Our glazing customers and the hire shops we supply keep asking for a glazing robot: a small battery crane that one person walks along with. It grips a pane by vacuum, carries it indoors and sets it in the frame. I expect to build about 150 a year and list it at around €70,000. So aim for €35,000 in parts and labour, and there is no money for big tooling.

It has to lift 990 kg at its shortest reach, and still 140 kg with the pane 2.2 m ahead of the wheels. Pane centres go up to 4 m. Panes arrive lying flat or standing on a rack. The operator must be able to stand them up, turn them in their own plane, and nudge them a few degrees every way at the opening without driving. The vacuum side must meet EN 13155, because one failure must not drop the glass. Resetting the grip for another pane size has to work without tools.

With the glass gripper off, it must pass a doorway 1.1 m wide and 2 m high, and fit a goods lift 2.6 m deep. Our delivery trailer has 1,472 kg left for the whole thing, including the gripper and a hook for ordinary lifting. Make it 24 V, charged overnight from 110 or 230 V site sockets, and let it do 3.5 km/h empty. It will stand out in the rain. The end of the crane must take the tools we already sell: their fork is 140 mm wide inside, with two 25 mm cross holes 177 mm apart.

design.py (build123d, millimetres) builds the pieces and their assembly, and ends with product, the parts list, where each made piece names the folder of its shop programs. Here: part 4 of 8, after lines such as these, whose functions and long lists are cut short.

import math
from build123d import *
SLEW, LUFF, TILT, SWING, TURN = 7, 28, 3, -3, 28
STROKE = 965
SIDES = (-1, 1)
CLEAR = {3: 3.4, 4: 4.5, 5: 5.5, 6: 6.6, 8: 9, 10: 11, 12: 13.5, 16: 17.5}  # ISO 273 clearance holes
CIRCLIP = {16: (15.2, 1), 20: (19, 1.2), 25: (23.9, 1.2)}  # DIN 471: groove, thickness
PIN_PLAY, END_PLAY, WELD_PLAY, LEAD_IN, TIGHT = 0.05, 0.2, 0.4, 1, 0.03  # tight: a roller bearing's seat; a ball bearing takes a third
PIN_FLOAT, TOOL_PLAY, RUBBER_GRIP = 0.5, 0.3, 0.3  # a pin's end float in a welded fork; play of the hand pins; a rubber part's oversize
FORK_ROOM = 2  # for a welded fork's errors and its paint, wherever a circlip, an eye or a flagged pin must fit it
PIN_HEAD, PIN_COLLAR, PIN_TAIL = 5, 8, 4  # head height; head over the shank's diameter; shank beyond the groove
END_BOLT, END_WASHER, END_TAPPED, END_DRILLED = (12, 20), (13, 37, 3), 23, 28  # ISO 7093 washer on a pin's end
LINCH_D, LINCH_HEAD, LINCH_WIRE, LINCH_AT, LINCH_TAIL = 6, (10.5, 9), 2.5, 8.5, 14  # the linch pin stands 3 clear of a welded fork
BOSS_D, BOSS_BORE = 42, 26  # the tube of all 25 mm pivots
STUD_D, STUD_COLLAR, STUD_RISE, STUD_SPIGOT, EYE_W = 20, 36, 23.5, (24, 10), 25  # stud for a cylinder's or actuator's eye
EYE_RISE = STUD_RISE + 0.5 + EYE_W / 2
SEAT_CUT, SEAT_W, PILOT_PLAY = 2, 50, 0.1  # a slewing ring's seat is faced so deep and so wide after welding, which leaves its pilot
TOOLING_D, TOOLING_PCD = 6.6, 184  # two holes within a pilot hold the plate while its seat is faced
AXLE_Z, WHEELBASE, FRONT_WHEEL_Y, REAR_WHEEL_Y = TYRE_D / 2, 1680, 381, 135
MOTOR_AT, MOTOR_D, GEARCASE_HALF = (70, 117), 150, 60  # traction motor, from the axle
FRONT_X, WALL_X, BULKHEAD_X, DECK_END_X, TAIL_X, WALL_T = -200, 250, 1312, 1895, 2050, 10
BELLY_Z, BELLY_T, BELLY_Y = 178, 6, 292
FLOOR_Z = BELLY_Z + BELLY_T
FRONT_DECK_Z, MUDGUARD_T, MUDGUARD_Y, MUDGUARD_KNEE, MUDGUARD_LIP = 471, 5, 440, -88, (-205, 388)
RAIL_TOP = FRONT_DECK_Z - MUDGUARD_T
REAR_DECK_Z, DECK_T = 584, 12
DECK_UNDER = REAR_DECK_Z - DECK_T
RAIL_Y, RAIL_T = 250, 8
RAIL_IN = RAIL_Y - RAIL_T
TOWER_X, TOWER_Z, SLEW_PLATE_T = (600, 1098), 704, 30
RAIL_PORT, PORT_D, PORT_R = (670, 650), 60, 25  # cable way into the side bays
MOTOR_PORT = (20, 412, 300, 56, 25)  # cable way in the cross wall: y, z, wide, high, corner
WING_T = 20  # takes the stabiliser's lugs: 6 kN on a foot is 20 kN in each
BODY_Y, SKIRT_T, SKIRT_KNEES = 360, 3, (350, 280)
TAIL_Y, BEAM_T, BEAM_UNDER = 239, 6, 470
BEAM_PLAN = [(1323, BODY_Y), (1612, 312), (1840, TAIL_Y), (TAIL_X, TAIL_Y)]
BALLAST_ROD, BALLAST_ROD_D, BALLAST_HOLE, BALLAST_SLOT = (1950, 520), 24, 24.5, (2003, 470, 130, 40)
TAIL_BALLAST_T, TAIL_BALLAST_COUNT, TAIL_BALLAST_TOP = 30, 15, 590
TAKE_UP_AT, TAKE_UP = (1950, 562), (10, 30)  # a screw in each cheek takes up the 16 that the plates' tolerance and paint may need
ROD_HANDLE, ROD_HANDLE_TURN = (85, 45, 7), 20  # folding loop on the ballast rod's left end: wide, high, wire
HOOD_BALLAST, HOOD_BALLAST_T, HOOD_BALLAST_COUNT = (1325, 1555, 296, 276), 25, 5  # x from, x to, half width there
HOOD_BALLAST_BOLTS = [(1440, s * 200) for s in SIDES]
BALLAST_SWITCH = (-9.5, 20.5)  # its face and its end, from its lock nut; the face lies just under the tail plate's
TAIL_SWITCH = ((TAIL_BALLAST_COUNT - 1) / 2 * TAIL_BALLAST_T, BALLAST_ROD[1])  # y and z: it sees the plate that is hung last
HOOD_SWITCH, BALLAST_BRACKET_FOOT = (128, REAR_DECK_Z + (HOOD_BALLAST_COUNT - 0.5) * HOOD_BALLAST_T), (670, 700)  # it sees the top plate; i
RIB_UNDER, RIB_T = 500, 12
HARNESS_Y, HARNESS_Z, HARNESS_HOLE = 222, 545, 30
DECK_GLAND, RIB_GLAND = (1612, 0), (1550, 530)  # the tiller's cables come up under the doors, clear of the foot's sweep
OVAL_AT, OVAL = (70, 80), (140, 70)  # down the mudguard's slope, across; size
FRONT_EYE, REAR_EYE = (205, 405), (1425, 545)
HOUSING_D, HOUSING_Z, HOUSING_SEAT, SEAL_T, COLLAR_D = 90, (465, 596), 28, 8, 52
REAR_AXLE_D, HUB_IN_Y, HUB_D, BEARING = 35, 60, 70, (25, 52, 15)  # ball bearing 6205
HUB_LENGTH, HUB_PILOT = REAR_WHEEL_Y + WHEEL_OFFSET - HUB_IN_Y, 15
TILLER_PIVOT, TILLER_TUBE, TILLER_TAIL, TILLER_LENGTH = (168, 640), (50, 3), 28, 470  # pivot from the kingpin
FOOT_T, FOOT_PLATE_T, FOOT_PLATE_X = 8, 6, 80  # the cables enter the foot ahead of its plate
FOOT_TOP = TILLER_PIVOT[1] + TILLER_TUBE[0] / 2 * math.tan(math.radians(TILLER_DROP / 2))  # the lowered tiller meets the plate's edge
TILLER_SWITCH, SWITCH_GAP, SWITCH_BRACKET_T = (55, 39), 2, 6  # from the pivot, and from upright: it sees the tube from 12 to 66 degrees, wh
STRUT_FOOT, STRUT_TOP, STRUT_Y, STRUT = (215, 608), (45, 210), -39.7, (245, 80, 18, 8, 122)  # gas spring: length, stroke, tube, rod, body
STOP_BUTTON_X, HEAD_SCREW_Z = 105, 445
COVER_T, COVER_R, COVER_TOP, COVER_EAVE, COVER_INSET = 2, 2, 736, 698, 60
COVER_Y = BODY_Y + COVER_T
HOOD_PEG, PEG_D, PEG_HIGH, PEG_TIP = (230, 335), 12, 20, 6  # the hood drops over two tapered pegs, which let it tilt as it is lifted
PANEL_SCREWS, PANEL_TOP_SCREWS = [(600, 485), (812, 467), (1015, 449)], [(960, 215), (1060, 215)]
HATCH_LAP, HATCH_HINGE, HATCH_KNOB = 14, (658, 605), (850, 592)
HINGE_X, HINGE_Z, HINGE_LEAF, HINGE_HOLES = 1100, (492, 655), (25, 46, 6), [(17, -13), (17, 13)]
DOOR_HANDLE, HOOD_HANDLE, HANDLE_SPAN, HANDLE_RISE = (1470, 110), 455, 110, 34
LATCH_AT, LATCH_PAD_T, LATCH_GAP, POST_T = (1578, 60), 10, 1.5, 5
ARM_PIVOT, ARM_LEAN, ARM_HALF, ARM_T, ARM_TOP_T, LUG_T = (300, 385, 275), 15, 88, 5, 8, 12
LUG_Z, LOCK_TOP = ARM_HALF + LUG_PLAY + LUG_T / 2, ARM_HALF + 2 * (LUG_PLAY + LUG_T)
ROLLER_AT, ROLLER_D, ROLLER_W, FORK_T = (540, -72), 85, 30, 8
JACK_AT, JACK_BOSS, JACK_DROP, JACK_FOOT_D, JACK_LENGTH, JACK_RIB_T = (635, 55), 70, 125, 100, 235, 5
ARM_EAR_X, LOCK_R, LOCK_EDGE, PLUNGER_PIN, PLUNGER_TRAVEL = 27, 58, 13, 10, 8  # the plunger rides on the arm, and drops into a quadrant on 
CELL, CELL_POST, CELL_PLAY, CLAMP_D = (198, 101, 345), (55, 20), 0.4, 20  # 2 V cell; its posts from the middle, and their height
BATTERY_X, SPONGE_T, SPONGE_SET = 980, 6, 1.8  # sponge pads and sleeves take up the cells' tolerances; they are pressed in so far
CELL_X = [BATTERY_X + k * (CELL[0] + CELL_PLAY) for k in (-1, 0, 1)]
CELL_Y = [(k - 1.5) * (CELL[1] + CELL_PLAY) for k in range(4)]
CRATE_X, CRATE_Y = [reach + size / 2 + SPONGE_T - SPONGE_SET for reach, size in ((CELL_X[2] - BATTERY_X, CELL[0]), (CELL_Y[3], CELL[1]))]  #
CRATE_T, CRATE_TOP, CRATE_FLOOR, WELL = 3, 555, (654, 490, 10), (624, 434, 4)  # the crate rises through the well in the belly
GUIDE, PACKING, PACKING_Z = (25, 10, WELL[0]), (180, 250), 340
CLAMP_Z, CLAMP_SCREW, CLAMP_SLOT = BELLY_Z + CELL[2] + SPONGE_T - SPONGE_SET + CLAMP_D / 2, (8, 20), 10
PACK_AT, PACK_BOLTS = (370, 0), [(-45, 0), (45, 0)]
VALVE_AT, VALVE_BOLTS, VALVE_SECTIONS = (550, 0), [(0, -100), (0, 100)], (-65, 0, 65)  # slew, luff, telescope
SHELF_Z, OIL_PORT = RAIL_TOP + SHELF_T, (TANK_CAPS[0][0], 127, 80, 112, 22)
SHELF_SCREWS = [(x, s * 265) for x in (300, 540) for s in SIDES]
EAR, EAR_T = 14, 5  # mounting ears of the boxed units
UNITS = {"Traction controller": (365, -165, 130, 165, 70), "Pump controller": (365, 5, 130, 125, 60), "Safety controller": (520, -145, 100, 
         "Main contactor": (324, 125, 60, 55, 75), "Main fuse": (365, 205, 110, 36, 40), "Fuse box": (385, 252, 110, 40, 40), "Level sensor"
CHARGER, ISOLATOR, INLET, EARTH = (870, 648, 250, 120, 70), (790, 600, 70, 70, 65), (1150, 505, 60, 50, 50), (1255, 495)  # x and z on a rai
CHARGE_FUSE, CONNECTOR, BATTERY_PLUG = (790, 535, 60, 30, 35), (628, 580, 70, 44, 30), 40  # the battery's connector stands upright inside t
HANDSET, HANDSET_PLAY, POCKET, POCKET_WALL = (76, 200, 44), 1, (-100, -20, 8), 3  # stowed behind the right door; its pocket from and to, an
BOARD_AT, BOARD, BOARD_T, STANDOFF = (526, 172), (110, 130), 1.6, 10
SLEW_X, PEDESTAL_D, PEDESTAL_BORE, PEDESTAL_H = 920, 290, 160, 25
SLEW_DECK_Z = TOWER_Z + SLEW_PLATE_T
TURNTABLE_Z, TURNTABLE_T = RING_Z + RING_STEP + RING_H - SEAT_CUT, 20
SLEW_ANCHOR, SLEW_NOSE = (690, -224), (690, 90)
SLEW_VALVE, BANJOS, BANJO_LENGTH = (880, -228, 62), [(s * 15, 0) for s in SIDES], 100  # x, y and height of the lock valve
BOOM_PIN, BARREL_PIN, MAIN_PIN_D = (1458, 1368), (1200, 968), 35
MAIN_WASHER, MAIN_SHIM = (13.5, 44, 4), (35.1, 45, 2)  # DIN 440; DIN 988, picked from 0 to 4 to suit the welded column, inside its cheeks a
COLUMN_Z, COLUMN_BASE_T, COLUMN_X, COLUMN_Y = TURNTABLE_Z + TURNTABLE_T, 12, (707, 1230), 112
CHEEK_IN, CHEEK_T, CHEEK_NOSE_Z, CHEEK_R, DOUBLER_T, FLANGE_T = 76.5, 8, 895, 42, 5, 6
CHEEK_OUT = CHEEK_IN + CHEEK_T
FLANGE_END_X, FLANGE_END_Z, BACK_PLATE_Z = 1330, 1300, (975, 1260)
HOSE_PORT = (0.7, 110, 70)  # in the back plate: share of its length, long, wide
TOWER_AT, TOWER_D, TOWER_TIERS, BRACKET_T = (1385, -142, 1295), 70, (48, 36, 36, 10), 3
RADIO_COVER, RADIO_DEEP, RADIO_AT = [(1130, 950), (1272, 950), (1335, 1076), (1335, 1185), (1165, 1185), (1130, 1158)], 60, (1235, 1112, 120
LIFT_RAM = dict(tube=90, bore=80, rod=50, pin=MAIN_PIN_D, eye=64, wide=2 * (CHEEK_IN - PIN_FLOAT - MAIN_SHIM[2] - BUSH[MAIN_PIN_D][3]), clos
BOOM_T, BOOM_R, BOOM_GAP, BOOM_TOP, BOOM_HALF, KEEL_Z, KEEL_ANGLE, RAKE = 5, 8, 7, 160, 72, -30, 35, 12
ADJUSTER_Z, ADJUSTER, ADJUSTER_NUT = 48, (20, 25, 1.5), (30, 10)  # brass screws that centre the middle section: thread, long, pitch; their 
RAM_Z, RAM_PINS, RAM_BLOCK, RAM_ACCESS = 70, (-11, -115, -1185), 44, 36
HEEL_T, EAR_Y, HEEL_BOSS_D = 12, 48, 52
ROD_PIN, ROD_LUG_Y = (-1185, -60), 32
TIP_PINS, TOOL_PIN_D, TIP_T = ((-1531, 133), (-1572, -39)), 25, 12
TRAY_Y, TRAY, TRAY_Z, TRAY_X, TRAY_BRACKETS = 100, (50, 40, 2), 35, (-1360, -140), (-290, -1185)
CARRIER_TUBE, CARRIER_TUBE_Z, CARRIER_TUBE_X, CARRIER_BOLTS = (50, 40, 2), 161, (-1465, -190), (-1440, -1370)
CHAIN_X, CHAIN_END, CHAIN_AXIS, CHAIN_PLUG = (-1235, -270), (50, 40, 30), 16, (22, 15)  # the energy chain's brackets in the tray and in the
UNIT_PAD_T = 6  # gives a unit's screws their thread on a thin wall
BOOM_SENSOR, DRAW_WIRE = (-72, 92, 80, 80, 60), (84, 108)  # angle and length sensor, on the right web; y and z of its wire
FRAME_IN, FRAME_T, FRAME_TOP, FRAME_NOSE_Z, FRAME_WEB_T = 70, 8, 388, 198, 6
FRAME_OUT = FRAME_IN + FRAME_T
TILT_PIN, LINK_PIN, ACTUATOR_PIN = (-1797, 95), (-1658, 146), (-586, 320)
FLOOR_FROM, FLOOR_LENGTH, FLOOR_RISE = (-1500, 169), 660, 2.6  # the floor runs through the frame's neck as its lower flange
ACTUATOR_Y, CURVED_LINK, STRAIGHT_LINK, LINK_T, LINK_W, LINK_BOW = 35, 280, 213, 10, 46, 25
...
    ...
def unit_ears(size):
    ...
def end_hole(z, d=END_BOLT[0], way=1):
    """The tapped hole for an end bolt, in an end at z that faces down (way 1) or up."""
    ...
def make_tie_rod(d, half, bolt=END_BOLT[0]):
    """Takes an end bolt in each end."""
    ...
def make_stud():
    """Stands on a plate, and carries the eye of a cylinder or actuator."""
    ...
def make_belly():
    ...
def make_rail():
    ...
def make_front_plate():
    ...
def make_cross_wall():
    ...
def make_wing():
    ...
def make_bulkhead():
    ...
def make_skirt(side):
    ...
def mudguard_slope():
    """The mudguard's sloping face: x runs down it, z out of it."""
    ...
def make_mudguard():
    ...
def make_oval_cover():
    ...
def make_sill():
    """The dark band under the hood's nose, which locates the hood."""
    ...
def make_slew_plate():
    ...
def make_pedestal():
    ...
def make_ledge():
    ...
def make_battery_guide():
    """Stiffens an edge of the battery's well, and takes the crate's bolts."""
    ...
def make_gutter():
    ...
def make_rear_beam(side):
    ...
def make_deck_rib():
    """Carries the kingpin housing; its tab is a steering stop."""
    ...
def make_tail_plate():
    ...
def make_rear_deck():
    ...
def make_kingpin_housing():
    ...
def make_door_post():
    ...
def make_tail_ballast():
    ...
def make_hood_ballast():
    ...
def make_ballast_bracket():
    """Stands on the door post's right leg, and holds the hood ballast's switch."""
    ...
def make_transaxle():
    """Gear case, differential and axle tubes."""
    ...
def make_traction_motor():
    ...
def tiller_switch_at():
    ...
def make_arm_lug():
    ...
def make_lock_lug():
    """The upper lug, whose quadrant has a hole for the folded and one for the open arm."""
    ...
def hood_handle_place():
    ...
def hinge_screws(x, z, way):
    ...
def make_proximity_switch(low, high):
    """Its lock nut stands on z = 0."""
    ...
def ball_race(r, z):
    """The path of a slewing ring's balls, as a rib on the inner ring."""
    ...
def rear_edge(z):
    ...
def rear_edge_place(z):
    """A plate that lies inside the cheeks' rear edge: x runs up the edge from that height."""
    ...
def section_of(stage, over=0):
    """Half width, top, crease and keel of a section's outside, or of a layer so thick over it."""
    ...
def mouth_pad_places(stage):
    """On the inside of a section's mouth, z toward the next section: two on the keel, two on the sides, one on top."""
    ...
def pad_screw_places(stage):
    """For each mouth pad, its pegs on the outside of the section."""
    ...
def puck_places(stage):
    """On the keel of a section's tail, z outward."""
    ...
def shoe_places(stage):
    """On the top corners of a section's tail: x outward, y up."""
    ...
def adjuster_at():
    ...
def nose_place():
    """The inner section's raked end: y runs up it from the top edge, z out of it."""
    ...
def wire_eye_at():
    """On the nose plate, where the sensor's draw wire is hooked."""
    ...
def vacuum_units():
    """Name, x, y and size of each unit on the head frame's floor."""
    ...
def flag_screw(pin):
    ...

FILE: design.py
def make_straight_link():
    with BuildPart() as link:
        with BuildSketch(Plane.XZ):
            add(wrapped([(0, 0, BOSS_D / 2 + 8), (STRAIGHT_LINK, 0, KNEE_BUSH / 2 + 11)]))
            holes(BOSS_D + WELD_PLAY, (0, 0))
            holes(KNEE_BUSH - TIGHT, (STRAIGHT_LINK, 0))
        extrude(amount=LINK_T / 2, both=True)
    return link.part


def make_knee_pin():
    """The end bolts clamp the curved links against its shoulders."""
    r, spigot, end = (KNEE_D - PIN_PLAY) / 2, (25 - PIN_PLAY) / 2, PIN_FLOAT - LINK_GRIP / 2
    with BuildPart() as pin:
        turned(both_sides([*end_hole(end)[::-1], (spigot, end, -LEAD_IN), (spigot, -CURVED_Y), (r, -CURVED_Y, -0.3)]))
    return pin.part


def make_spacer():
    d, wall, length = SPACER
    with BuildPart() as spacer:
        with BuildSketch():
            Circle(d / 2)
            holes(d - 2 * wall, (0, 0))
        extrude(amount=length / 2, both=True)
    return spacer.part


def make_lamp():
    length, width, high = LAMP
    with BuildPart() as lamp:
        block((-length / 2, length / 2), (-width / 2, width / 2), (0, high), 8)
        fillet(lamp.edges().group_by(Axis.Z)[-1], 4)
        block((-length / 2 - EAR, length / 2 + EAR), (-EAR / 2, EAR / 2), (0, EAR_T), 4)
        bores(CLEAR[5], upright(unit_ears(LAMP), 0, EAR_T))
    return lamp.part


def make_gauge_block():
    with BuildPart() as plate:
        with BuildSketch():
            RectangleRounded(*GAUGE_BLOCK[:2], 10)
            holes(GAUGE_THREAD, *[(x - GAUGE_BLOCK_X, 0) for x in GAUGE_X])
            holes(CLEAR[6], *GAUGE_SCREWS)
        extrude(amount=GAUGE_BLOCK[2])
    return plate.part


def make_gauge():
    r = GAUGE_D / 2
    with BuildPart() as gauge:
        turned([(0, -11), (GAUGE_THREAD / 2, -11), (GAUGE_THREAD / 2, 0), (8, 0), (8, 8), (r, 8, 2), (r, 35, 1), (r - 3, 35), (r - 3, 30), (0, 30)])
    return gauge.part


def make_gauge_dial():
    with BuildPart() as dial:
        rods(GAUGE_D - 6, upright([(0, 0)], 30, 31))
        block((-1, 1), (-6, 24), (31, 32))  # pointer
    return dial.part


# ======================================================================== hook jib
def make_jib_tray():
    (x0, x1), (pin_x, pin_z) = JIB_TRAY_X, JIB_PINS[0]
    profile = [(x0, FRAME_TOP), (x1, FRAME_TOP), (x1, JIB_TRAY_SIDE, 5), (pin_x + 45, JIB_TRAY_SIDE), (pin_x + 18, pin_z + 26, 10), (pin_x - 18, pin_z + 26, 10), (pin_x - 45, JIB_TRAY_SIDE), (x0, JIB_TRAY_SIDE, 5)]
    with BuildPart() as tray:
        add(folded(strip(profile[:2], -JIB_TRAY_Y, JIB_TRAY_Y) + [[(p[0], s * JIB_TRAY_Y, *p[1:]) for p in profile] for s in SIDES], JIB_TRAY_T, 4, (0, 0, 1)))
        bores(CLEAR[6], upright(JIB_TRAY_SCREWS, FRAME_TOP, FRAME_TOP + JIB_TRAY_T))
        bores(TOOL_PIN_D + 0.5, crosswise(JIB_PINS[:1], -JIB_TRAY_Y, JIB_TRAY_Y))
    return tray.part


def make_jib_cheek():
    (x, z), lock = JIB_PIVOTS
    with BuildPart() as cheek:
        with BuildSketch(Plane.XZ):
            add(wrapped(JIB_CHEEK))
            holes(TOOL_PIN_D + 0.2, *JIB_PINS, *JIB_PIVOTS)
            angle = math.degrees(math.atan2(lock[1] - z, lock[0] - x))
            holes(TOOL_PIN_D + 0.2, *[bolt_circle(2 * math.dist(lock, (x, z)), 1, angle + step, (x, z))[0] for step in JIB_SETTINGS])
        extrude(amount=FRAME_T / 2, both=True)
    return cheek.part


def make_jib_web():
    with BuildPart() as web:
        with BuildSketch(Plane.XZ):
            add(wrapped(JIB_WEB))
            holes(BOSS_D + WELD_PLAY, *JIB_PIVOTS)
            holes(HOOK_SLEEVE[0] + WELD_PLAY, JIB_NOSE)
        extrude(amount=JIB_T / 2, both=True)
    return web.part


def make_jib_back():
    with BuildPart() as back:
        add(folded(strip(JIB_BACK, -JIB_Y, JIB_Y), JIB_T, 10, (0, 0, -1)))
    return back.part


def make_jib_belly():
    with BuildPart() as plate:
        with BuildSketch():
            add(rectangle(JIB_LIP_X, JIB_PIVOTS[1][0] - 30, -JIB_Y, JIB_Y))
        extrude(amount=JIB_T)
    return plate.part


def make_jib_tube():
    with BuildPart() as tube:
        with BuildSketch():
            Circle(BOSS_D / 2)
            holes(BOSS_BORE, (0, 0))
        extrude(amount=FRAME_IN - 0.5, both=True)
    return tube.part


def make_jib_disc():
    with BuildPart() as disc:
        with BuildSketch(Plane.XZ):
            Circle(JIB_DISC[0] / 2)
            holes(HOOK_SLEEVE[0] + WELD_PLAY, (0, 0))
        extrude(amount=JIB_DISC[1] / 2, both=True)
    return disc.part


def make_hook_sleeve():
    d, wall = HOOK_SLEEVE
    with BuildPart() as sleeve:
        with BuildSketch():
            Circle(d / 2)
            holes(d - 2 * wall, (0, 0))
        extrude(amount=(HOOK_GRIP + FORK_ROOM) / 2, both=True)
    return sleeve.part


def make_hook():
    (eye, bore), half = HOOK_EYE, JIB_Y - FORK_ROOM
    with BuildPart() as hook:
        rods(eye, crosswise([(0, 0)], -half, half))
        rods(30, lengthwise(10, 75))
        wire(20, [(60, 0, 0), (95, 0, 0), (120, 0, -32), (172, 0, -32), (172, 0, 28), (122, 0, 28)], 24)
        bores(bore, crosswise([(0, 0)], -half, half))
    return hook.part


# ======================================================================== yoke, swing and rotator
def make_yoke_side():
    with BuildPart() as plate:
        with BuildSketch(Plane.XZ):
            add(outline(YOKE_SIDE))
            holes(25, (0, 0), YOKE_LINK)
            holes(6, flag_screw((0, 0)))
        extrude(amount=YOKE_T / 2, both=True)
    return plate.part


def make_tongue():
    with BuildPart() as plate:
        with BuildSketch():
            add(wrapped([(TONGUE_BACK, -YOKE_IN, 0), (TONGUE_BACK, YOKE_IN, 0), (-65, YOKE_IN, 0), (SWING_X, 0, 34), (-65, -YOKE_IN, 0)]))
            holes(25, (SWING_X, 0))
        extrude(amount=TONGUE_T)
    return plate.part


def make_swing_arm():
    with BuildPart() as arm:
        with BuildSketch():
            add(outline(SWING_ARM))
            holes(STUD_SPIGOT[0], SWING_ANCHOR)
            holes(38, (SWING_X, 0))  # way for the swing pin
        extrude(amount=ARM_PLATE_T)
    return arm.part


def make_guard():
    (x0, x1), top = GUARD_X, YOKE_TOP
    section = [(GUARD_Y, top), (GUARD_Y, GUARD_Z + 18), (GUARD_Y + 22, GUARD_Z)]
    with BuildPart() as guard:
        add(folded([[(x0, *a), (x1, *a), (x1, *b), (x0, *b)] for a, b in zip(section, section[1:])], GUARD_T, 4, (0, 1, 0)))
    return guard.part


def pinion_centre():
    """y and z of the pinion from the rotation axis."""
    return polar(PINION_CENTRES, PINION_ANGLE)


def worm_bolts():
    return [tuple(Vector(PINION_CENTRES + x, y).rotate(Axis.Z, PINION_ANGLE))[:2] for x, y in WORM_BOLTS]


def make_drive_plate():
    """Carries the toothed ring, the gearmotor and the swing lever; about the rotation axis. The ring's recess and the gearmotor's pilot are cut in one set-up."""
    neck = NECK_TOP - TURN_Z
    with BuildPart() as plate:
        with BuildSketch(Plane.YZ.offset(-SEAT_CUT)):
            add(wrapped([(0, 0, 142), (*pinion_centre(), 66), (35, neck - 12, 12), (-35, neck - 12, 12), (-175, 55, 15), (-175, -55, 15)]))
            holes(PLATE_BORE, (0, 0))
            holes(CLEAR[10], *bolt_circle(GEAR_PCD[0], GEAR_BOLTS, 22.5))
            holes(WORM_SPIGOT[0], pinion_centre())
            holes(CLEAR[8], *worm_bolts())
            holes(5, *[(TERMINAL_BOX[0], z) for z, _ in unit_ears(TERMINAL_BOX[2:])])
        extrude(amount=SEAT_CUT + PLATE_T)
        bores(GEAR_RACE - PILOT_PLAY, lengthwise(-SEAT_CUT, 0))
    return plate.part


def spine_notch():
    back, half = PLATE_X + PLATE_T, (SPINE[0] + WELD_PLAY) / 2
    return outline([(back - 1, -half), (back + SPINE[0] + WELD_PLAY / 2, -half, 2 * SPINE[1]), (back + SPINE[0] + WELD_PLAY / 2, half, 2 * SPINE[1]), (back - 1, half)])


def make_swing_rib():
    with BuildPart() as rib:
        with BuildSketch():
            add(wrapped([(PLATE_X + PLATE_T, -75, 0), (SWING_X, 0, 31), (PLATE_X + PLATE_T, 75, 0)]))
            add(spine_notch(), mode=Mode.SUBTRACT)
            holes(BOSS_D + WELD_PLAY, (SWING_X, 0))
        extrude(amount=PLATE_T / 2, both=True)
    return rib.part


def make_spine():
    low = TURN_Z - RIB_Z - PLATE_T
    with BuildPart() as tube:
        extrude(Pos(0, 0, low) * square_tube(*SPINE), NECK_TOP - low, dir=(0, 0, 1))
    return tube.part


def make_swing_lever():
    """One of the two plates between which the actuator's eye is pinned."""
    back = PLATE_X + PLATE_T
    with BuildPart() as lever:
        with BuildSketch():
            add(wrapped([(back, 45, 0), (back, -110, 0), (*LEVER_AT, 24), (SWING_X - 17, -95, -34), *[(back + SPINE[0], y, 12) for y in (-33, 33)]]))
            add(spine_notch(), mode=Mode.SUBTRACT)
            holes(STUD_D, LEVER_AT)
        extrude(amount=PLATE_T / 2, both=True)
    return lever.part


def make_gear_inner_ring():
    """z points to the pane, from the drive plate."""
    r = GEAR_RACE / 2 - 0.1
    with BuildPart() as ring:
        turned([(GEAR_BORE / 2, 0), (r, 0), *ball_race(r, (GEAR_H + GEAR_STEP) / 2), (r, GEAR_H), (GEAR_BORE / 2, GEAR_H)])
        bores(10, upright(bolt_circle(GEAR_PCD[0], GEAR_BOLTS, 22.5), 0, 24))
    return ring.part


def make_gear_ring():
    r, top = GEAR_RACE / 2, GEAR_STEP + GEAR_H
    with BuildPart() as ring:
        extrude(Pos(0, 0, top - 2) * gear_outline(GEAR_TEETH), GEAR_FACE, dir=(0, 0, -1))
        turned([(0, GEAR_STEP), (175, GEAR_STEP), (175, top), (0, top)])
        turned([(0, GEAR_STEP), (r, GEAR_STEP), *ball_race(r, top / 2), (r, top), (0, top)], Mode.SUBTRACT)
        bores(10, upright(bolt_circle(GEAR_PCD[1], GEAR_BOLTS), top - 24, top))
    return ring.part


def make_pinion():
    with BuildPart() as pinion:
        extrude(gear_outline(PINION_TEETH), GEAR_FACE, dir=(0, 0, 1))
        rods(PINION_HUB[0], upright([(0, 0)], -PINION_HUB[1], 0))
        Hole(PINION_BORE / 2)
        block((0, PINION_BORE / 2 + PINION_KEY[4]), (-PINION_KEY[0] / 2, PINION_KEY[0] / 2), (-PINION_HUB[1], GEAR_FACE), mode=Mode.SUBTRACT)
    return pinion.part


def pinion_start():
    """How far the pinion's teeth begin in front of the gearmotor's flange."""
    return PLATE_T + GEAR_STEP + GEAR_H - 2 - GEAR_FACE


def make_worm_box():
    """The output shaft points along +z from the flange; the worm lies along y."""
    wide, high, deep = WORM_BOX
    with BuildPart() as box:
        block((-wide / 2, wide / 2), (-high / 2, high / 2), (-deep, 0), 18)
        rods(76, crosswise([(WORM_OFFSET, -deep / 2 - 6)], -high / 2 - 12, high / 2 + 8))
        turned([(0, 0), ((WORM_SPIGOT[0] - PIN_PLAY) / 2, 0), ((WORM_SPIGOT[0] - PIN_PLAY) / 2, WORM_SPIGOT[1], -LEAD_IN / 2), (0, WORM_SPIGOT[1])])
        bores(8, upright(WORM_BOLTS, -16, 0))
        bores(30.1, upright([(0, 0)], -deep + 10, WORM_SPIGOT[1]))
        bores(64.1, upright([(0, 0)], -deep / 2 - 12.1, -deep / 2 + 12.1))
    return box.part


def make_worm_motor():
    r, length = WORM_MOTOR[0] / 2, WORM_MOTOR[1]
    with BuildPart() as motor:
        turned([(0, 0), (38, 0), (38, 45), (r, 50), (r, 70), (r - 2, 70), (r - 2, 85), (r, 85), (r, length, 8), (20, length), (20, length + 20, 3), (0, length + 20)])
    return motor.part


def make_worm_shaft():
    (groove, t), start, wheel, r = CIRCLIP[PINION_BORE], pinion_start() - PINION_HUB[1], -WORM_BOX[2] / 2, PINION_BORE / 2 - 0.01
    seat = pinion_start() + GEAR_FACE + END_PLAY
    with BuildPart() as shaft:
        turned([(0, 11 - WORM_BOX[2]), (15, 11 - WORM_BOX[2]), (15, wheel - 12), (32, wheel - 12), (32, wheel + 12), (15, wheel + 12), (15, start), (r, start), (r, seat), (groove / 2, seat),
                (groove / 2, seat + t + 0.1), (r, seat + t + 0.1), (r, seat + t + 3, -LEAD_IN), (0, seat + t + 3)])
        with BuildSketch(Plane.YZ.offset(PINION_BORE / 2 - PINION_KEY[3])), Locations((0, start + (PINION_HUB[1] + GEAR_FACE) / 2)):
            SlotOverall(PINION_KEY[2], PINION_KEY[0], rotation=90)
        extrude(amount=PINION_KEY[1], mode=Mode.SUBTRACT)
    return shaft.part


# ======================================================================== pad cross
def make_hub_plate():
    with BuildPart() as plate:
        with BuildSketch(Plane.YZ.offset(SEAT_CUT)):
            Circle(HUB_PLATE_D / 2)
            holes(HARNESS_HOLE, (0, 0))
            holes(CLEAR[10], *bolt_circle(GEAR_PCD[1], GEAR_BOLTS))
            holes(TOOLING_D, *bolt_circle(TOOLING_PCD, 2, 90))
        extrude(amount=-SEAT_CUT - HUB_PLATE_T)
        with BuildSketch(Plane.YZ):
            ring_seat(GEAR_RACE)
        extrude(amount=SEAT_CUT, mode=Mode.SUBTRACT)
    return plate.part


def make_face_plate():
    outer, inner = BEAM_OFFSET + BEAM[0] / 2 - 10, BEAM_OFFSET - BEAM[0] / 2 + 10
    with BuildPart() as plate:
        with BuildSketch(Plane.YZ):
            half = [(-150, inner, 8), (-150, outer, 8), (BEAM_SPAN[1] - 10, outer, 8), (BEAM_SPAN[1] - 10, 0, 20), (90, -inner, 20)]
            add(outline(half + [(-y, -z, r) for y, z, r in half]))
            RectangleRounded(56, 56, 14, mode=Mode.SUBTRACT)
        extrude(amount=-FACE_PLATE_T)
    return plate.part


def make_beam():
    with BuildPart() as beam:
        extrude(Plane.XZ.offset(-BEAM_SPAN[0]) * square_tube(*BEAM), BEAM_SPAN[1] - BEAM_SPAN[0], dir=(0, 1, 0))
        bores(CLEAR[KNOB_STUD[0]], [span for y in BEAM_HOLES for span in lengthwise(0, BEAM[0], -y)])
        bores(CLEAR[END_STOP[0]], lengthwise(0, BEAM[0], BEAM_SPAN[0] + END_STOP_IN))
    return beam.part


def make_nut_strip(end, spots):
    """Lies along z inside a tube's +x wall, and is welded to it."""
    wide, t = NUT_STRIP
    with BuildPart() as bar:
        block((-t, 0), (-wide / 2, wide / 2), (min(spots) - STRIP_OVER, end))
        bores(KNOB_STUD[0], [span for z in spots for span in lengthwise(-t, 0, z=z)])
        bores(END_STOP[0], lengthwise(-t, 0, z=end - END_STOP_IN))
    return bar.part


def make_sleeve(tube, length):
    """Slides on a beam or an upright along z; a star knob through its +x wall screws into the tube's nut strip."""
    with BuildPart() as sleeve:
        extrude(square_tube(*tube), length / 2, both=True)
        bores(CLEAR[KNOB_STUD[0]], lengthwise(0, tube[0]))
    return sleeve.part


def make_upright(way):
    """The short (way 1) or long half of an upright, from the sleeve outward along z."""
    start = way * BEAM_OFFSET + SLEEVE[0] / 2
    with BuildPart() as tube:
        extrude(Pos(0, 0, start) * square_tube(*UPRIGHT), UPRIGHT_END - start, dir=(0, 0, 1))
        bores(CLEAR[KNOB_STUD[0]], [span for z in UPRIGHT_HOLES for span in lengthwise(0, UPRIGHT[0], z=z)])
        bores(CLEAR[END_STOP[0]], lengthwise(0, UPRIGHT[0], z=UPRIGHT_END - END_STOP_IN))
    return tube.part


def make_stem():
    """Takes a pad's ball stud at z = 0."""
    with BuildPart() as stem:
        turned([(STEM_THREAD / 2, 0), (STEM_D / 2, 0, -LEAD_IN), (STEM_D / 2, STEM_LENGTH, -3), (9, STEM_LENGTH), (9, 35), (STEM_THREAD / 2, 35)])
    return stem.part


def make_ball_stud():
    """From the ball's centre, +z toward the stem."""
    seat = STEM_FRONT - PAD_BALL_X
    with BuildPart() as stud:
        Sphere(BALL_D / 2)
        turned([(0, 0), (6.5, 0), (6.5, 20), (STEM_THREAD / 2, 22), (STEM_THREAD / 2, seat + 28, -0.6), (0, seat + 28)])
        hexagon(24, seat - 12, seat)
    return stud.part


def make_pad_socket():
    with BuildPart() as socket:
        turned([(0, -13), (38, -13), (38, -7, 2), (20, -5, 3), (15, 14, 2), (8, 14), (8, 0), (0, 0)])
        Sphere(BALL_D / 2 + 0.05, mode=Mode.SUBTRACT)
    return socket.part


def make_pad_plate():
    r = PAD_PLATE_D / 2
    with BuildPart() as plate:
        turned([(0, -23), (r, -23), (r, -17), (50, -13), (0, -13)])
        rods(14, upright([(0, 70)], -16, 8))  # G1/4 hose elbow
    return plate.part

def make_pad_seal():
    r, plate, face = PAD_D / 2, PAD_PLATE_D / 2, PAD_FACE_X - PAD_BALL_X
    with BuildPart() as seal:
        grooves = [p for ring in (50, 85, 120) for p in ((ring, face + 8), (ring + 2, face + 12), (ring + 8, face + 12), (ring + 10, face + 8))]
        turned([(0, face + 8), *grooves, (plate, face + 8), (r - 4, face), (r, face), (r - 2, -16, 10), (plate, -12), (plate, -23), (0, -23)])
        with PolarLocations((r + plate) / 2 + 5, PAD_RIBS), Locations((0, 0, -12)):
            Box(r - plate, 7, 9, mode=Mode.SUBTRACT)
        with PolarLocations(85, 12), Locations((0, 0, face + 8)):
            Box(130, 5, 7, mode=Mode.SUBTRACT)
    return seal.part


# ======================================================================== where things lie
HERE, FLIP = Location(), Rot(180, 0, 0)


def outward(x, y, z):
    """On a side face: z away from the middle plane, y up."""
    side = math.copysign(1, y)
    return at((x, y, z), (0, side, 0), (-side, 0, 0))


def across(x, z):
    return at((x, 0, z), (0, 1, 0), (1, 0, 0))


def spot(place, x=0, y=0, z=0):
    return list((place * Pos(x, y, z)).position)


def toward(place, way):
    return list((place * Pos(*way)).position - place.position)


def each(piece, *places):
    """A copy at every place; a list stands for all the places in it."""
    return [p * piece for place in places for p in (place if isinstance(place, list) else [place])]


def pair(place, y):
    return [place * Pos(0, side * y, 0) for side in SIDES]


def pattern(places, spots, z=0):
    return [place * Pos(x, y, z) for place in (places if isinstance(places, list) else [places]) for x, y in spots]


def on_side(place, spots, y):
    return [place * outward(x, y, z) for x, z in spots]


def ends(places, length):
    """The two end faces of each boss, z outward."""
    return [place * turn * Pos(0, 0, length / 2) for place in places for turn in (FLIP, HERE)]


def clips(places, grip, play=PIN_FLOAT):
    return [place * FLIP * Pos(0, 0, grip + play) for place in places]


def linches(places, grip):
    return [place * at((0, 0, -grip - LINCH_AT), (0, 1, 0), (0, 0, -1)) for place in places]


def stretched(start, end, axis):
    """The places of both eyes of a cylinder, strut or link: x from the first to the second, y along its pins."""
    way = (Vector(end) - Vector(start)).normalized()
    return [at(point, way.cross(Vector(axis)), way) for point in (start, end)]


def tilt_knee():
    """Where the curved and the straight links meet, in the inner section."""
    x, _, z = (Pos(TILT_PIN[0], 0, TILT_PIN[1]) * Rot(0, TILT, 0) * Pos(YOKE_LINK[0], 0, YOKE_LINK[1])).position
    span = math.dist(LINK_PIN, (x, z))
    angle = math.atan2(z - LINK_PIN[1], x - LINK_PIN[0]) - math.acos((CURVED_LINK ** 2 + span ** 2 - STRAIGHT_LINK ** 2) / (2 * CURVED_LINK * span))
    return LINK_PIN[0] + CURVED_LINK * math.cos(angle), LINK_PIN[1] + CURVED_LINK * math.sin(angle)


# ---- Links
STEERING = Pos(WHEELBASE, 0, 0)
TILLER = STEERING * Pos(TILLER_PIVOT[0], 0, TILLER_PIVOT[1])
COLUMN = Pos(SLEW_X, 0, 0) * Rot(0, 0, SLEW) * Pos(-SLEW_X, 0, 0)
BASE = COLUMN * Pos(BOOM_PIN[0], 0, BOOM_PIN[1]) * Rot(0, LUFF, 0)
MIDDLE = BASE * Pos(-STROKE, 0, 0)
INNER = MIDDLE * Pos(-STROKE, 0, 0)
SECTIONS = (BASE, MIDDLE, INNER)
YOKE = INNER * Pos(TILT_PIN[0], 0, TILT_PIN[1]) * Rot(0, TILT, 0)
ROTATOR = YOKE * Pos(SWING_X, 0, 0) * Rot(0, 0, SWING) * Pos(-SWING_X, 0, 0)
CROSS = ROTATOR * Pos(0, 0, TURN_Z) * Rot(TURN, 0, 0)
HALVES = [CROSS, CROSS * FLIP]
ARMS = [Pos(ARM_PIVOT[0], s * ARM_PIVOT[1], ARM_PIVOT[2]) * Rot(-s * ARM_LEAN, 0, 0) for s in SIDES]
WHEELS = [outward(x, s * y, AXLE_Z) for x, y in ((0, FRONT_WHEEL_Y), (WHEELBASE, REAR_WHEEL_Y)) for s in SIDES]

# ---- On the chassis
ARM_GRIP, ROLLER_GRIP, TILLER_GRIP = 2 * LUG_Z + LUG_T, 2 * (ROLLER_W + 1 + FORK_T), COLLAR_D + 2 * FOOT_T
ARM_PINS = [arm * Pos(0, 0, ARM_GRIP / 2) for arm in ARMS]
ROLLERS = [arm * Pos(ROLLER_AT[0], 0, ROLLER_AT[1]) * Rot(0, -ARM_LEAN, 0) * at((0, 0, 0), (1, 0, 0), (0, 1, 0)) for arm in ARMS]
ROLLER_PINS = [place * Pos(0, 0, ROLLER_GRIP / 2) for place in ROLLERS]
JACKS = [arm * Pos(JACK_AT[0], 0, JACK_AT[1]) * Rot(0, -ARM_LEAN, 0) for arm in ARMS]
PLUNGERS = [arm * Pos(LOCK_R, 0, LOCK_TOP) for arm in ARMS] + pair(Pos(LATCH_AT[0], 0, COVER_TOP), LATCH_AT[1])
BEAM_TAPER = (BEAM_PLAN[0][1] - BEAM_PLAN[1][1]) / (BEAM_PLAN[1][0] - BEAM_PLAN[0][0])
REAR_EYES = [at((REAR_EYE[0], s * (BODY_Y - BEAM_TAPER * (REAR_EYE[0] - BEAM_PLAN[0][0])), REAR_EYE[1]), (BEAM_TAPER, s, 0), (-s, BEAM_TAPER, 0)) for s in SIDES]
BALLAST_BAR = across(*BALLAST_ROD)
BALLAST_ENDS = ends([BALLAST_BAR], 2 * (TAIL_Y + END_PLAY))
HOOD_SWITCH_X = HOOD_BALLAST[1] + SWITCH_GAP - BALLAST_SWITCH[0]
BALLAST_SWITCHES = [at((DECK_END_X - WALL_T, *TAIL_SWITCH), (-1, 0, 0)), at((HOOD_SWITCH_X, *HOOD_SWITCH), (1, 0, 0))]
HOOD_PEGS = [Pos(HOOD_PEG[0], s * HOOD_PEG[1], FRONT_DECK_Z) * Rot(0, 0, 90 - 90 * s) for s in SIDES]
KINGPIN_BEARINGS = ends([STEERING * Pos(0, 0, sum(HOUSING_Z) / 2)], HOUSING_Z[1] - HOUSING_Z[0] - 2 * HOUSING_SEAT)
HUBS = [outward(WHEELBASE, s * HUB_IN_Y, AXLE_Z) for s in SIDES]
HUB_BEARINGS = [hub * Pos(0, 0, z) for hub in HUBS for z in (0, HUB_LENGTH - BEARING[2])]
TILLER_PIN, TILLER_HEAD = TILLER * outward(0, -TILLER_GRIP / 2, 0), TILLER * Pos(0, 0, TILLER_LENGTH)
STOP_BUTTON = STEERING * Pos(STOP_BUTTON_X, 0, FOOT_TOP + FOOT_PLATE_T)
SWITCH_Y = TILLER_GRIP / 2 + SWITCH_BRACKET_T
SWITCH_SEAT, SWITCH_FACE = on_side(STEERING, [tiller_switch_at()], SWITCH_Y)[0], TILLER_TUBE[0] / 2 + SWITCH_GAP - SWITCH_Y
STRUT_EYES = stretched(spot(TILLER, STRUT_TOP[0], STRUT_Y, STRUT_TOP[1]), spot(STEERING, STRUT_FOOT[0], STRUT_Y, STRUT_FOOT[1]), (0, 1, 0))
HINGES = [Pos(HINGE_X, s * (COVER_Y + HINGE_LEAF[2]), z) * (HERE if s > 0 else FLIP) for s in SIDES for z in HINGE_Z]
HINGES += [Pos(HATCH_HINGE[0], COVER_Y + COVER_T + HINGE_LEAF[2], HATCH_HINGE[1])]
CLINCH_NUTS = [outward(x, s * BODY_Y, z) * FLIP for way in SIDES for s in SIDES for height in HINGE_Z for x, z in hinge_screws(HINGE_X, height, way)]
CLINCH_NUTS += [outward(x, y, z) * FLIP for y, spots in ((BODY_Y, hinge_screws(*HATCH_HINGE, -1)), (COVER_Y, hinge_screws(*HATCH_HINGE, 1))) for x, z in spots]
CLINCH_NUTS += [outward(x, s * (BODY_Y - SKIRT_T), z) * FLIP for s in SIDES for x, z in PANEL_SCREWS]
HATCH_LATCH = outward(HATCH_KNOB[0], COVER_Y + COVER_T, HATCH_KNOB[1])
CABLE_BUSHES = [at((BULKHEAD_X, HARNESS_Y, HARNESS_Z), (-1, 0, 0)), Pos(*DECK_GLAND, REAR_DECK_Z), CROSS * at((GEAR_X + SEAT_CUT, 0, 0), (1, 0, 0)),
                outward(RIB_GLAND[0], HOUSING_D / 2 + RIB_T, RIB_GLAND[1])]
HANDLES = pair(Pos(DOOR_HANDLE[0], 0, COVER_TOP), DOOR_HANDLE[1]) + [hood_handle_place()]
CELLS = [Pos(x, y, BELLY_Z) for k, y in enumerate(CELL_Y) for x in CELL_X[::(-1) ** k]]  # in the order of their links
CRATE = Pos(BATTERY_X, 0, 0)
CRATE_WALLS, CLAMPS = [CRATE, CRATE * Rot(0, 0, 180)], [across(x, CLAMP_Z) for x in CELL_X]
PACKINGS = [wall * place for wall in CRATE_WALLS for place in [at((x - BATTERY_X, -CRATE_Y, PACKING_Z), (0, 1, 0), (1, 0, 0)) for x in CELL_X]
            + [at((CRATE_X, s * (CELL[1] + CELL_PLAY), PACKING_Z), (-1, 0, 0), (0, 1, 0)) for s in SIDES]]
PACK, VALVES, RELAYS = Pos(*PACK_AT, FLOOR_Z), Pos(*VALVE_AT, FLOOR_Z), Pos(*BOARD_AT, SHELF_Z)
ON_SHELF = {name: Pos(x, y, SHELF_Z) for name, (x, y, *_) in UNITS.items()}
ON_RAILS = [(outward(x, s * RAIL_Y, z), size) for s, (x, z, *size) in ((-1, CHARGER), (1, ISOLATOR), (-1, INLET), (1, CHARGE_FUSE))]
ON_RAILS += [(at((CONNECTOR[0], RAIL_IN, CONNECTOR[1]), (0, -1, 0), (0, 0, 1)), CONNECTOR[2:])]
HANDSET_POCKET = outward(INLET[0], RAIL_Y, INLET[1])
STOWED_HANDSET = HANDSET_POCKET * Pos(0, POCKET[0], EAR_T + POCKET[2] + HANDSET_PLAY)
EARTH_STUD, LOCK_VALVE = outward(EARTH[0], -RAIL_Y, EARTH[1]), Pos(*SLEW_VALVE[:2], SLEW_DECK_Z)

# ---- On the column and the boom
MAIN_GRIP, ROD_GRIP, RAM_GRIP = 2 * (CHEEK_OUT + 2 * DOUBLER_T), 2 * (ROD_LUG_Y + HEEL_T), 2 * (EAR_Y + HEEL_T)
MAIN_PINS, MAIN_BOSSES = on_side(COLUMN, (BOOM_PIN, BARREL_PIN), MAIN_GRIP / 2), [COLUMN * across(*pin) for pin in (BOOM_PIN, BARREL_PIN)]
MAIN_ENDS = clips(MAIN_PINS, MAIN_GRIP + MAIN_SHIM[2])
ROD_FLAG, RAM_PIN = BASE * outward(ROD_PIN[0], ROD_GRIP / 2, ROD_PIN[1]) * Rot(0, 0, -90), BASE * outward(RAM_PINS[0], RAM_GRIP / 2, RAM_Z)
STUDS, NOSE_BOSS = [Pos(*SLEW_ANCHOR, SLEW_DECK_Z), YOKE * Pos(*SWING_ANCHOR, YOKE_TOP) * FLIP], COLUMN * Pos(*SLEW_NOSE, TURNTABLE_Z) * FLIP
SLEW_EYES = stretched(spot(STUDS[0], z=EYE_RISE), spot(NOSE_BOSS, z=EYE_RISE), (0, 0, 1))
SLEW_PIN, SLEW_GRIP = COLUMN * Pos(*SLEW_NOSE, COLUMN_Z), TURNTABLE_T + EYE_RISE + EYE_W / 2
LIFT_EYES = stretched(spot(COLUMN, BARREL_PIN[0], 0, BARREL_PIN[1]), spot(BASE, ROD_PIN[0], 0, ROD_PIN[1]), toward(COLUMN, (0, -1, 0)))
HOLDING_VALVES = [LIFT_EYES[0] * Pos(190, 0, LIFT_RAM["tube"] / 2 + 8), BASE * Pos(RAM_PINS[0], 0, RAM_Z + 32) * Rot(0, 0, 90)]
TOWER = COLUMN * Pos(*TOWER_AT)
RADIO_FACE = CHEEK_OUT + RADIO_DEEP
SENSOR = BASE * outward(BOOM_SENSOR[0], BOOM_HALF + UNIT_PAD_T, BOOM_SENSOR[1]) * Rot(0, 0, 90)
WIRE_EYE = INNER * nose_place() * Pos(*wire_eye_at()) * FLIP * Rot(0, 0, 90)
CHAIN_Y = TRAY_Y + TRAY[0] / 2
CHAIN_ENDS = [BASE * Pos(CHAIN_X[0], CHAIN_Y, TRAY_Z + TRAY[2]), INNER * Pos(CHAIN_X[1], CHAIN_Y, CARRIER_TUBE_Z + CARRIER_TUBE[1] / 2 - CARRIER_TUBE[2]) * FLIP]
TRUNNIONS = [SECTIONS[stage] * outward(RAM_PINS[stage], s * section_of(stage)[0], RAM_Z) for stage in (1, 2) for s in SIDES]
ADJUSTERS = [BASE * outward(adjuster_at()[0], s * (BOOM_HALF + BOOM_T), ADJUSTER_Z) for s in SIDES]
BACK_PLATE = COLUMN * rear_edge_place(BACK_PLATE_Z[0])
HOSE_TRIM = BACK_PLATE * Pos(HOSE_PORT[0] * math.dist(*map(rear_edge, BACK_PLATE_Z)), 0) * FLIP
SHOES = [SECTIONS[stage] * place for stage in (1, 2) for place in shoe_places(stage)]
PUCKS = [SECTIONS[stage] * place for stage in (1, 2) for place in puck_places(stage)]
KEEL_STRAPS = [BASE * place * Pos(0, 0, -BOOM_T) for place in mouth_pad_places(0)[:2]]

# ---- On the head
KNEE = tilt_knee()
TOOL_GRIP, LINK_GRIP, SWING_GRIP = 2 * FRAME_OUT, 2 * (CURVED_Y + LINK_T), TONGUE_Z[1] - TONGUE_Z[0] + TONGUE_T
LINK_BOSS, SWING_BOSS = 2 * (CURVED_Y - 2), SWING_GRIP - 2 * (TONGUE_T + 2)
FRAME_BOSSES, SWING_AXIS = [INNER * across(*TILT_PIN), YOKE * across(*YOKE_LINK)], YOKE * Pos(SWING_X, 0, TONGUE_Z[0] + SWING_GRIP / 2)
TOOL_PINS, STOW_PIN = on_side(INNER, [*TIP_PINS, JIB_PIVOTS[0]], -FRAME_OUT), INNER * outward(JIB_PINS[0][0], -JIB_TRAY_Y, JIB_PINS[0][1])
HANDLED_PINS = on_side(INNER, [JIB_PIVOTS[1], JIB_PINS[1]], -FRAME_OUT)
LINCH_PINS = linches(TOOL_PINS + HANDLED_PINS, TOOL_GRIP) + linches([STOW_PIN], 2 * JIB_TRAY_Y)
LINK_PIVOT, KNEE_PIN = INNER * outward(LINK_PIN[0], -LINK_GRIP / 2, LINK_PIN[1]), INNER * across(*KNEE)
YOKE_PIN, SWING_PIN = YOKE * outward(YOKE_LINK[0], -YOKE_OUT, YOKE_LINK[1]), SWING_AXIS * Pos(0, 0, SWING_GRIP / 2)
PIN_ENDS = clips(ARM_PINS, ARM_GRIP) + BALLAST_ENDS[1:] + clips([ROD_FLAG], ROD_GRIP, FORK_ROOM) + clips([RAM_PIN], RAM_GRIP) + clips([LINK_PIVOT], LINK_GRIP)
PIN_ENDS += ends([KNEE_PIN], LINK_GRIP) + clips([YOKE_PIN], 2 * YOKE_OUT) + clips([SWING_PIN], SWING_GRIP)
FLAGS = [YOKE * outward(0, -YOKE_OUT, 0), INNER * outward(ACTUATOR_PIN[0], -FRAME_OUT, ACTUATOR_PIN[1]), ROD_FLAG]
CURVED = stretched(spot(INNER, LINK_PIN[0], 0, LINK_PIN[1]), spot(INNER, KNEE[0], 0, KNEE[1]), toward(INNER, (0, -1, 0)))
STRAIGHT = stretched(spot(FRAME_BOSSES[1]), spot(CURVED[1]), toward(INNER, (0, 1, 0)))
TILT_EYES = [stretched(spot(INNER, ACTUATOR_PIN[0], s * ACTUATOR_Y, ACTUATOR_PIN[1]), spot(INNER, KNEE[0], s * ACTUATOR_Y, KNEE[1]), toward(INNER, (0, -1, 0))) for s in SIDES]
SPACERS = [INNER * Pos(0, s * y, 0) * across(*pin) for pin, ys in ((ACTUATOR_PIN, (8.5, FRAME_IN - 8.5)), (KNEE, (8.5,))) for y in ys for s in SIDES]
LEVER_EYE, LEVER_GRIP = ROTATOR * Pos(*LEVER_AT, SWING_EYE_Z), CLEVIS_GAP + 2 * PLATE_T
LEVER_PIN = LEVER_EYE * Pos(0, 0, LEVER_GRIP / 2)
SWING_EYES = stretched(spot(STUDS[1], z=EYE_RISE), spot(LEVER_EYE), toward(YOKE, (0, 0, -1)))
FLOOR = INNER * Pos(FLOOR_FROM[0], 0, FLOOR_FROM[1]) * Rot(0, -FLOOR_RISE, 0)
ON_FLOOR = {name: [FLOOR * Pos(x, y, FRAME_WEB_T) for unit, x, y, _ in vacuum_units() if unit == name] for name in VACUUM_UNITS}
HEAD_BOX = INNER * outward(HEAD_CONTROLLER[0], -FRAME_OUT, HEAD_CONTROLLER[1])
RESERVES = [INNER * Pos(RESERVE_X, y, TANK_SHELF_Z) for y in RESERVE_Y]
LAMPS = [INNER * outward(LAMP_X, s * FRAME_OUT, z) for k, s in enumerate(SIDES) for z in LAMP_Z[k:k + 2]]
GAUGES = on_side(INNER, [(x, GAUGE_Z) for x in GAUGE_X], FRAME_OUT + GAUGE_BLOCK[2])
ELBOWS = [INNER * at((x, FRAME_OUT, GAUGE_Z), (0, -1, 0), (-1, 0, 0)) for x in GAUGE_X]
HOOK_GRIP, HOOK_PIVOT = 2 * (JIB_Y + JIB_T + JIB_DISC[1]), INNER * across(*JIB_NOSE)
HOOK_ENDS = ends([HOOK_PIVOT], HOOK_GRIP + FORK_ROOM)
FIXED_RING, TURNING_RING = ROTATOR * at((PLATE_X, 0, TURN_Z), (-1, 0, 0), (0, 1, 0)), CROSS * at((PLATE_X, 0, 0), (-1, 0, 0), (0, 1, 0))
WORM = FIXED_RING * Rot(0, 0, -PINION_ANGLE) * Pos(PINION_CENTRES, 0, -PLATE_T)
PINION = WORM * Rot(0, 0, 180 / PINION_TEETH + (TURN - PINION_ANGLE) * GEAR_TEETH / PINION_TEETH) * Pos(0, 0, pinion_start())
TERMINALS = ROTATOR * at((PLATE_X + PLATE_T, *TERMINAL_BOX[:2]), (1, 0, 0), (0, 0, 1))
BEAMS = [half * Pos(CROSS_X, 0, BEAM_OFFSET) for half in HALVES]
SUPPORTS, SLEEVES = [[beam * at((-SLEEVE_PLAY, -y, 0), (0, 1, 0), (1, 0, 0)) for beam in BEAMS] for y in (SUPPORT_AT, UPRIGHT_AT)]
UPRIGHTS = [half * Pos(CROSS_X - SLEEVE_PLAY, -UPRIGHT_AT, 0) for half in HALVES]
HOLDERS = [place * Pos(-SLEEVE_PLAY, 0, z) for place, heights in zip(UPRIGHTS, HOLDER_AT) for z in heights]
END_STOPS = [place * turn * at((UPRIGHT[0] / 2, 0, UPRIGHT_END - END_STOP_IN), (1, 0, 0)) for place in UPRIGHTS for turn in (HERE, FLIP)]
END_STOPS += [beam * at((BEAM[0] / 2, BEAM_SPAN[0] + END_STOP_IN, 0), (1, 0, 0)) for beam in BEAMS]
MANIFOLDS = [beam * Pos(0, -MANIFOLD_AT, BEAM[0] / 2 + UNIT_PAD_T) * Rot(0, 0, 90) for beam in BEAMS]
PADS = [half * at((PAD_BALL_X, -UPRIGHT_AT - (HOLDER[0] + STEM_D) / 2, z), (1, 0, 0), (0, -math.copysign(1, z), 0)) for half, heights in zip(HALVES, HOLDER_AT) for z in heights]
PADS += [half * at((PAD_BALL_X, -SUPPORT_AT, BEAM_OFFSET - (SLEEVE[0] + STEM_D) / 2), (1, 0, 0), (0, -1, 0)) for half in HALVES]


def ear_screws(places, size):
    return pattern(places, unit_ears(size), EAR_T)


def mouth_pads(first, last, rise=0):
    return [section * place * Pos(0, 0, rise) for stage, section in enumerate(SECTIONS[:2]) for place in mouth_pad_places(stage)[first:last]]


def pad_screws(first, last):
    return [section * place for stage, section in enumerate(SECTIONS[:2]) for pad in pad_screw_places(stage)[first:last] for place in pad]


if __name__ == "__main__":
    assembly = Compound(children=[
        # ---- Chassis weldment
        Pos(0, 0, BELLY_Z) * make_belly(),  # Belly-1
        *each(make_rail(), pair(HERE, RAIL_Y - RAIL_T / 2)),  # Rail
        Pos(FRONT_X, 0, 0) * make_front_plate(),  # Front plate-1
        Pos(WALL_X, 0, 0) * make_cross_wall(),  # Cross wall-1
        *each(make_wing(), [Pos(WALL_X + WALL_T - WING_T / 2, 0, 0) * Rot(0, 0, turn) for turn in (180, 0)]),  # Wing
        Pos(BULKHEAD_X, 0, 0) * make_bulkhead(),  # Bulkhead-1
        HERE * make_skirt(-1),  # Left skirt-1
        HERE * make_skirt(1),  # Right skirt-1
        HERE * make_mudguard(),  # Mudguard-1
        HERE * make_sill(),  # Sill-1
        Pos(0, 0, TOWER_Z) * make_slew_plate(),  # Slew plate-1
        Pos(TOWER_X[0], 0, TOWER_Z) * make_gutter(),  # Gutter-1
        Pos(SLEW_X, 0, SLEW_DECK_Z) * make_pedestal(),  # Pedestal-1
        *each(make_stud(), STUDS),  # Stud
        *each(make_ledge(), pair(Pos(0, 0, RAIL_TOP), SHELF_SCREWS[1][1])),  # Ledge
        *each(make_battery_guide(), [at((BATTERY_X, s * (WELL[1] + GUIDE[0]) / 2, FLOOR_Z + GUIDE[1] / 2), (1, 0, 0), (0, 1, 0)) for s in SIDES]),  # Battery guide
        HERE * make_rear_beam(-1),  # Left rear beam-1
        HERE * make_rear_beam(1),  # Right rear beam-1
        *each(make_deck_rib(), pair(HERE, (HOUSING_D + RIB_T) / 2)),  # Deck rib
        Pos(DECK_END_X, 0, 0) * make_tail_plate(),  # Tail plate-1
        Pos(0, 0, DECK_UNDER) * make_rear_deck(),  # Rear deck-1
        STEERING * Pos(0, 0, sum(HOUSING_Z) / 2) * make_kingpin_housing(),  # Kingpin housing-1
        Pos(LATCH_AT[0], 0, 0) * Rot(0, 0, 90) * make_door_post(),  # Door post-1

        *each(make_arm_lug(), [arm * Pos(0, 0, -LUG_Z) * turn for arm, turn in zip(ARMS, (HERE, FLIP))]),  # Arm lug
        *each(make_lock_lug(), [arm * Pos(0, 0, LUG_Z) * turn for arm, turn in zip(ARMS, (HERE, FLIP))]),  # Lock lug
        *each(make_lashing_eye(), [outward(FRONT_EYE[0], s * RAIL_Y, FRONT_EYE[1]) for s in SIDES], REAR_EYES),  # Lashing eye
        mudguard_slope() * make_oval_cover(),  # Oval cover-1
        mudguard_slope() * Pos(0, 12 - OVAL[0] / 2, COVER_T) * make_button_screw(5, 8),  # Oval screw-1
        *each(make_cable_bush(), CABLE_BUSHES),  # Cable bush
        *each(make_edge_trim(PORT_D, PORT_D, PORT_R, RAIL_T), [outward(RAIL_PORT[0], s * RAIL_Y, RAIL_PORT[1]) for s in SIDES]),  # Rail trim
        at((WALL_X + WALL_T, *MOTOR_PORT[:2]), (1, 0, 0), (0, 1, 0)) * make_edge_trim(*MOTOR_PORT[2:], WALL_T),  # Wall trim-1
        # ---- Ballast
        *each(make_tail_ballast(), [Pos(0, (k - (TAIL_BALLAST_COUNT - 1) / 2) * TAIL_BALLAST_T, 0) for k in range(TAIL_BALLAST_COUNT)]),  # Tail ballast
        BALLAST_BAR * make_tie_rod(BALLAST_ROD_D, TAIL_Y + END_PLAY),  # Ballast rod-1
        *each(make_handle_bolt(), outward(BALLAST_ROD[0], -TAIL_Y - END_PLAY - END_WASHER[2], BALLAST_ROD[1]) * Rot(0, 0, ROD_HANDLE_TURN), pattern(HANDLED_PINS, [(0, 0)], PIN_HEAD)),  # Handle bolt
        *each(make_hex_bolt(*TAKE_UP), *[on_side(HERE, [TAKE_UP_AT], s * (TAIL_BALLAST_COUNT * TAIL_BALLAST_T / 2 + TAKE_UP[1])) for s in SIDES]),  # Stack screw
        *each(make_nut(TAKE_UP[0]), *[on_side(HERE, [TAKE_UP_AT], s * TAIL_Y) for s in SIDES]),  # Stack nut
        *each(make_hood_ballast(), [Pos(0, 0, REAR_DECK_Z + k * HOOD_BALLAST_T) for k in range(HOOD_BALLAST_COUNT)]),  # Hood ballast
        *each(make_hex_bolt(12, 140), pattern(HERE, HOOD_BALLAST_BOLTS, REAR_DECK_Z + HOOD_BALLAST_COUNT * HOOD_BALLAST_T)),  # Ballast bolt
        Pos(HOOD_SWITCH_X, 0, 0) * make_ballast_bracket(),  # Ballast bracket-1
        *each(make_proximity_switch(*BALLAST_SWITCH), BALLAST_SWITCHES),  # Ballast switch
        # ---- Transaxle and wheels
        Pos(0, 0, AXLE_Z) * make_transaxle(),  # Transaxle-1
        outward(MOTOR_AT[0], GEARCASE_HALF, AXLE_Z + MOTOR_AT[1]) * make_traction_motor(),  # Traction motor-1
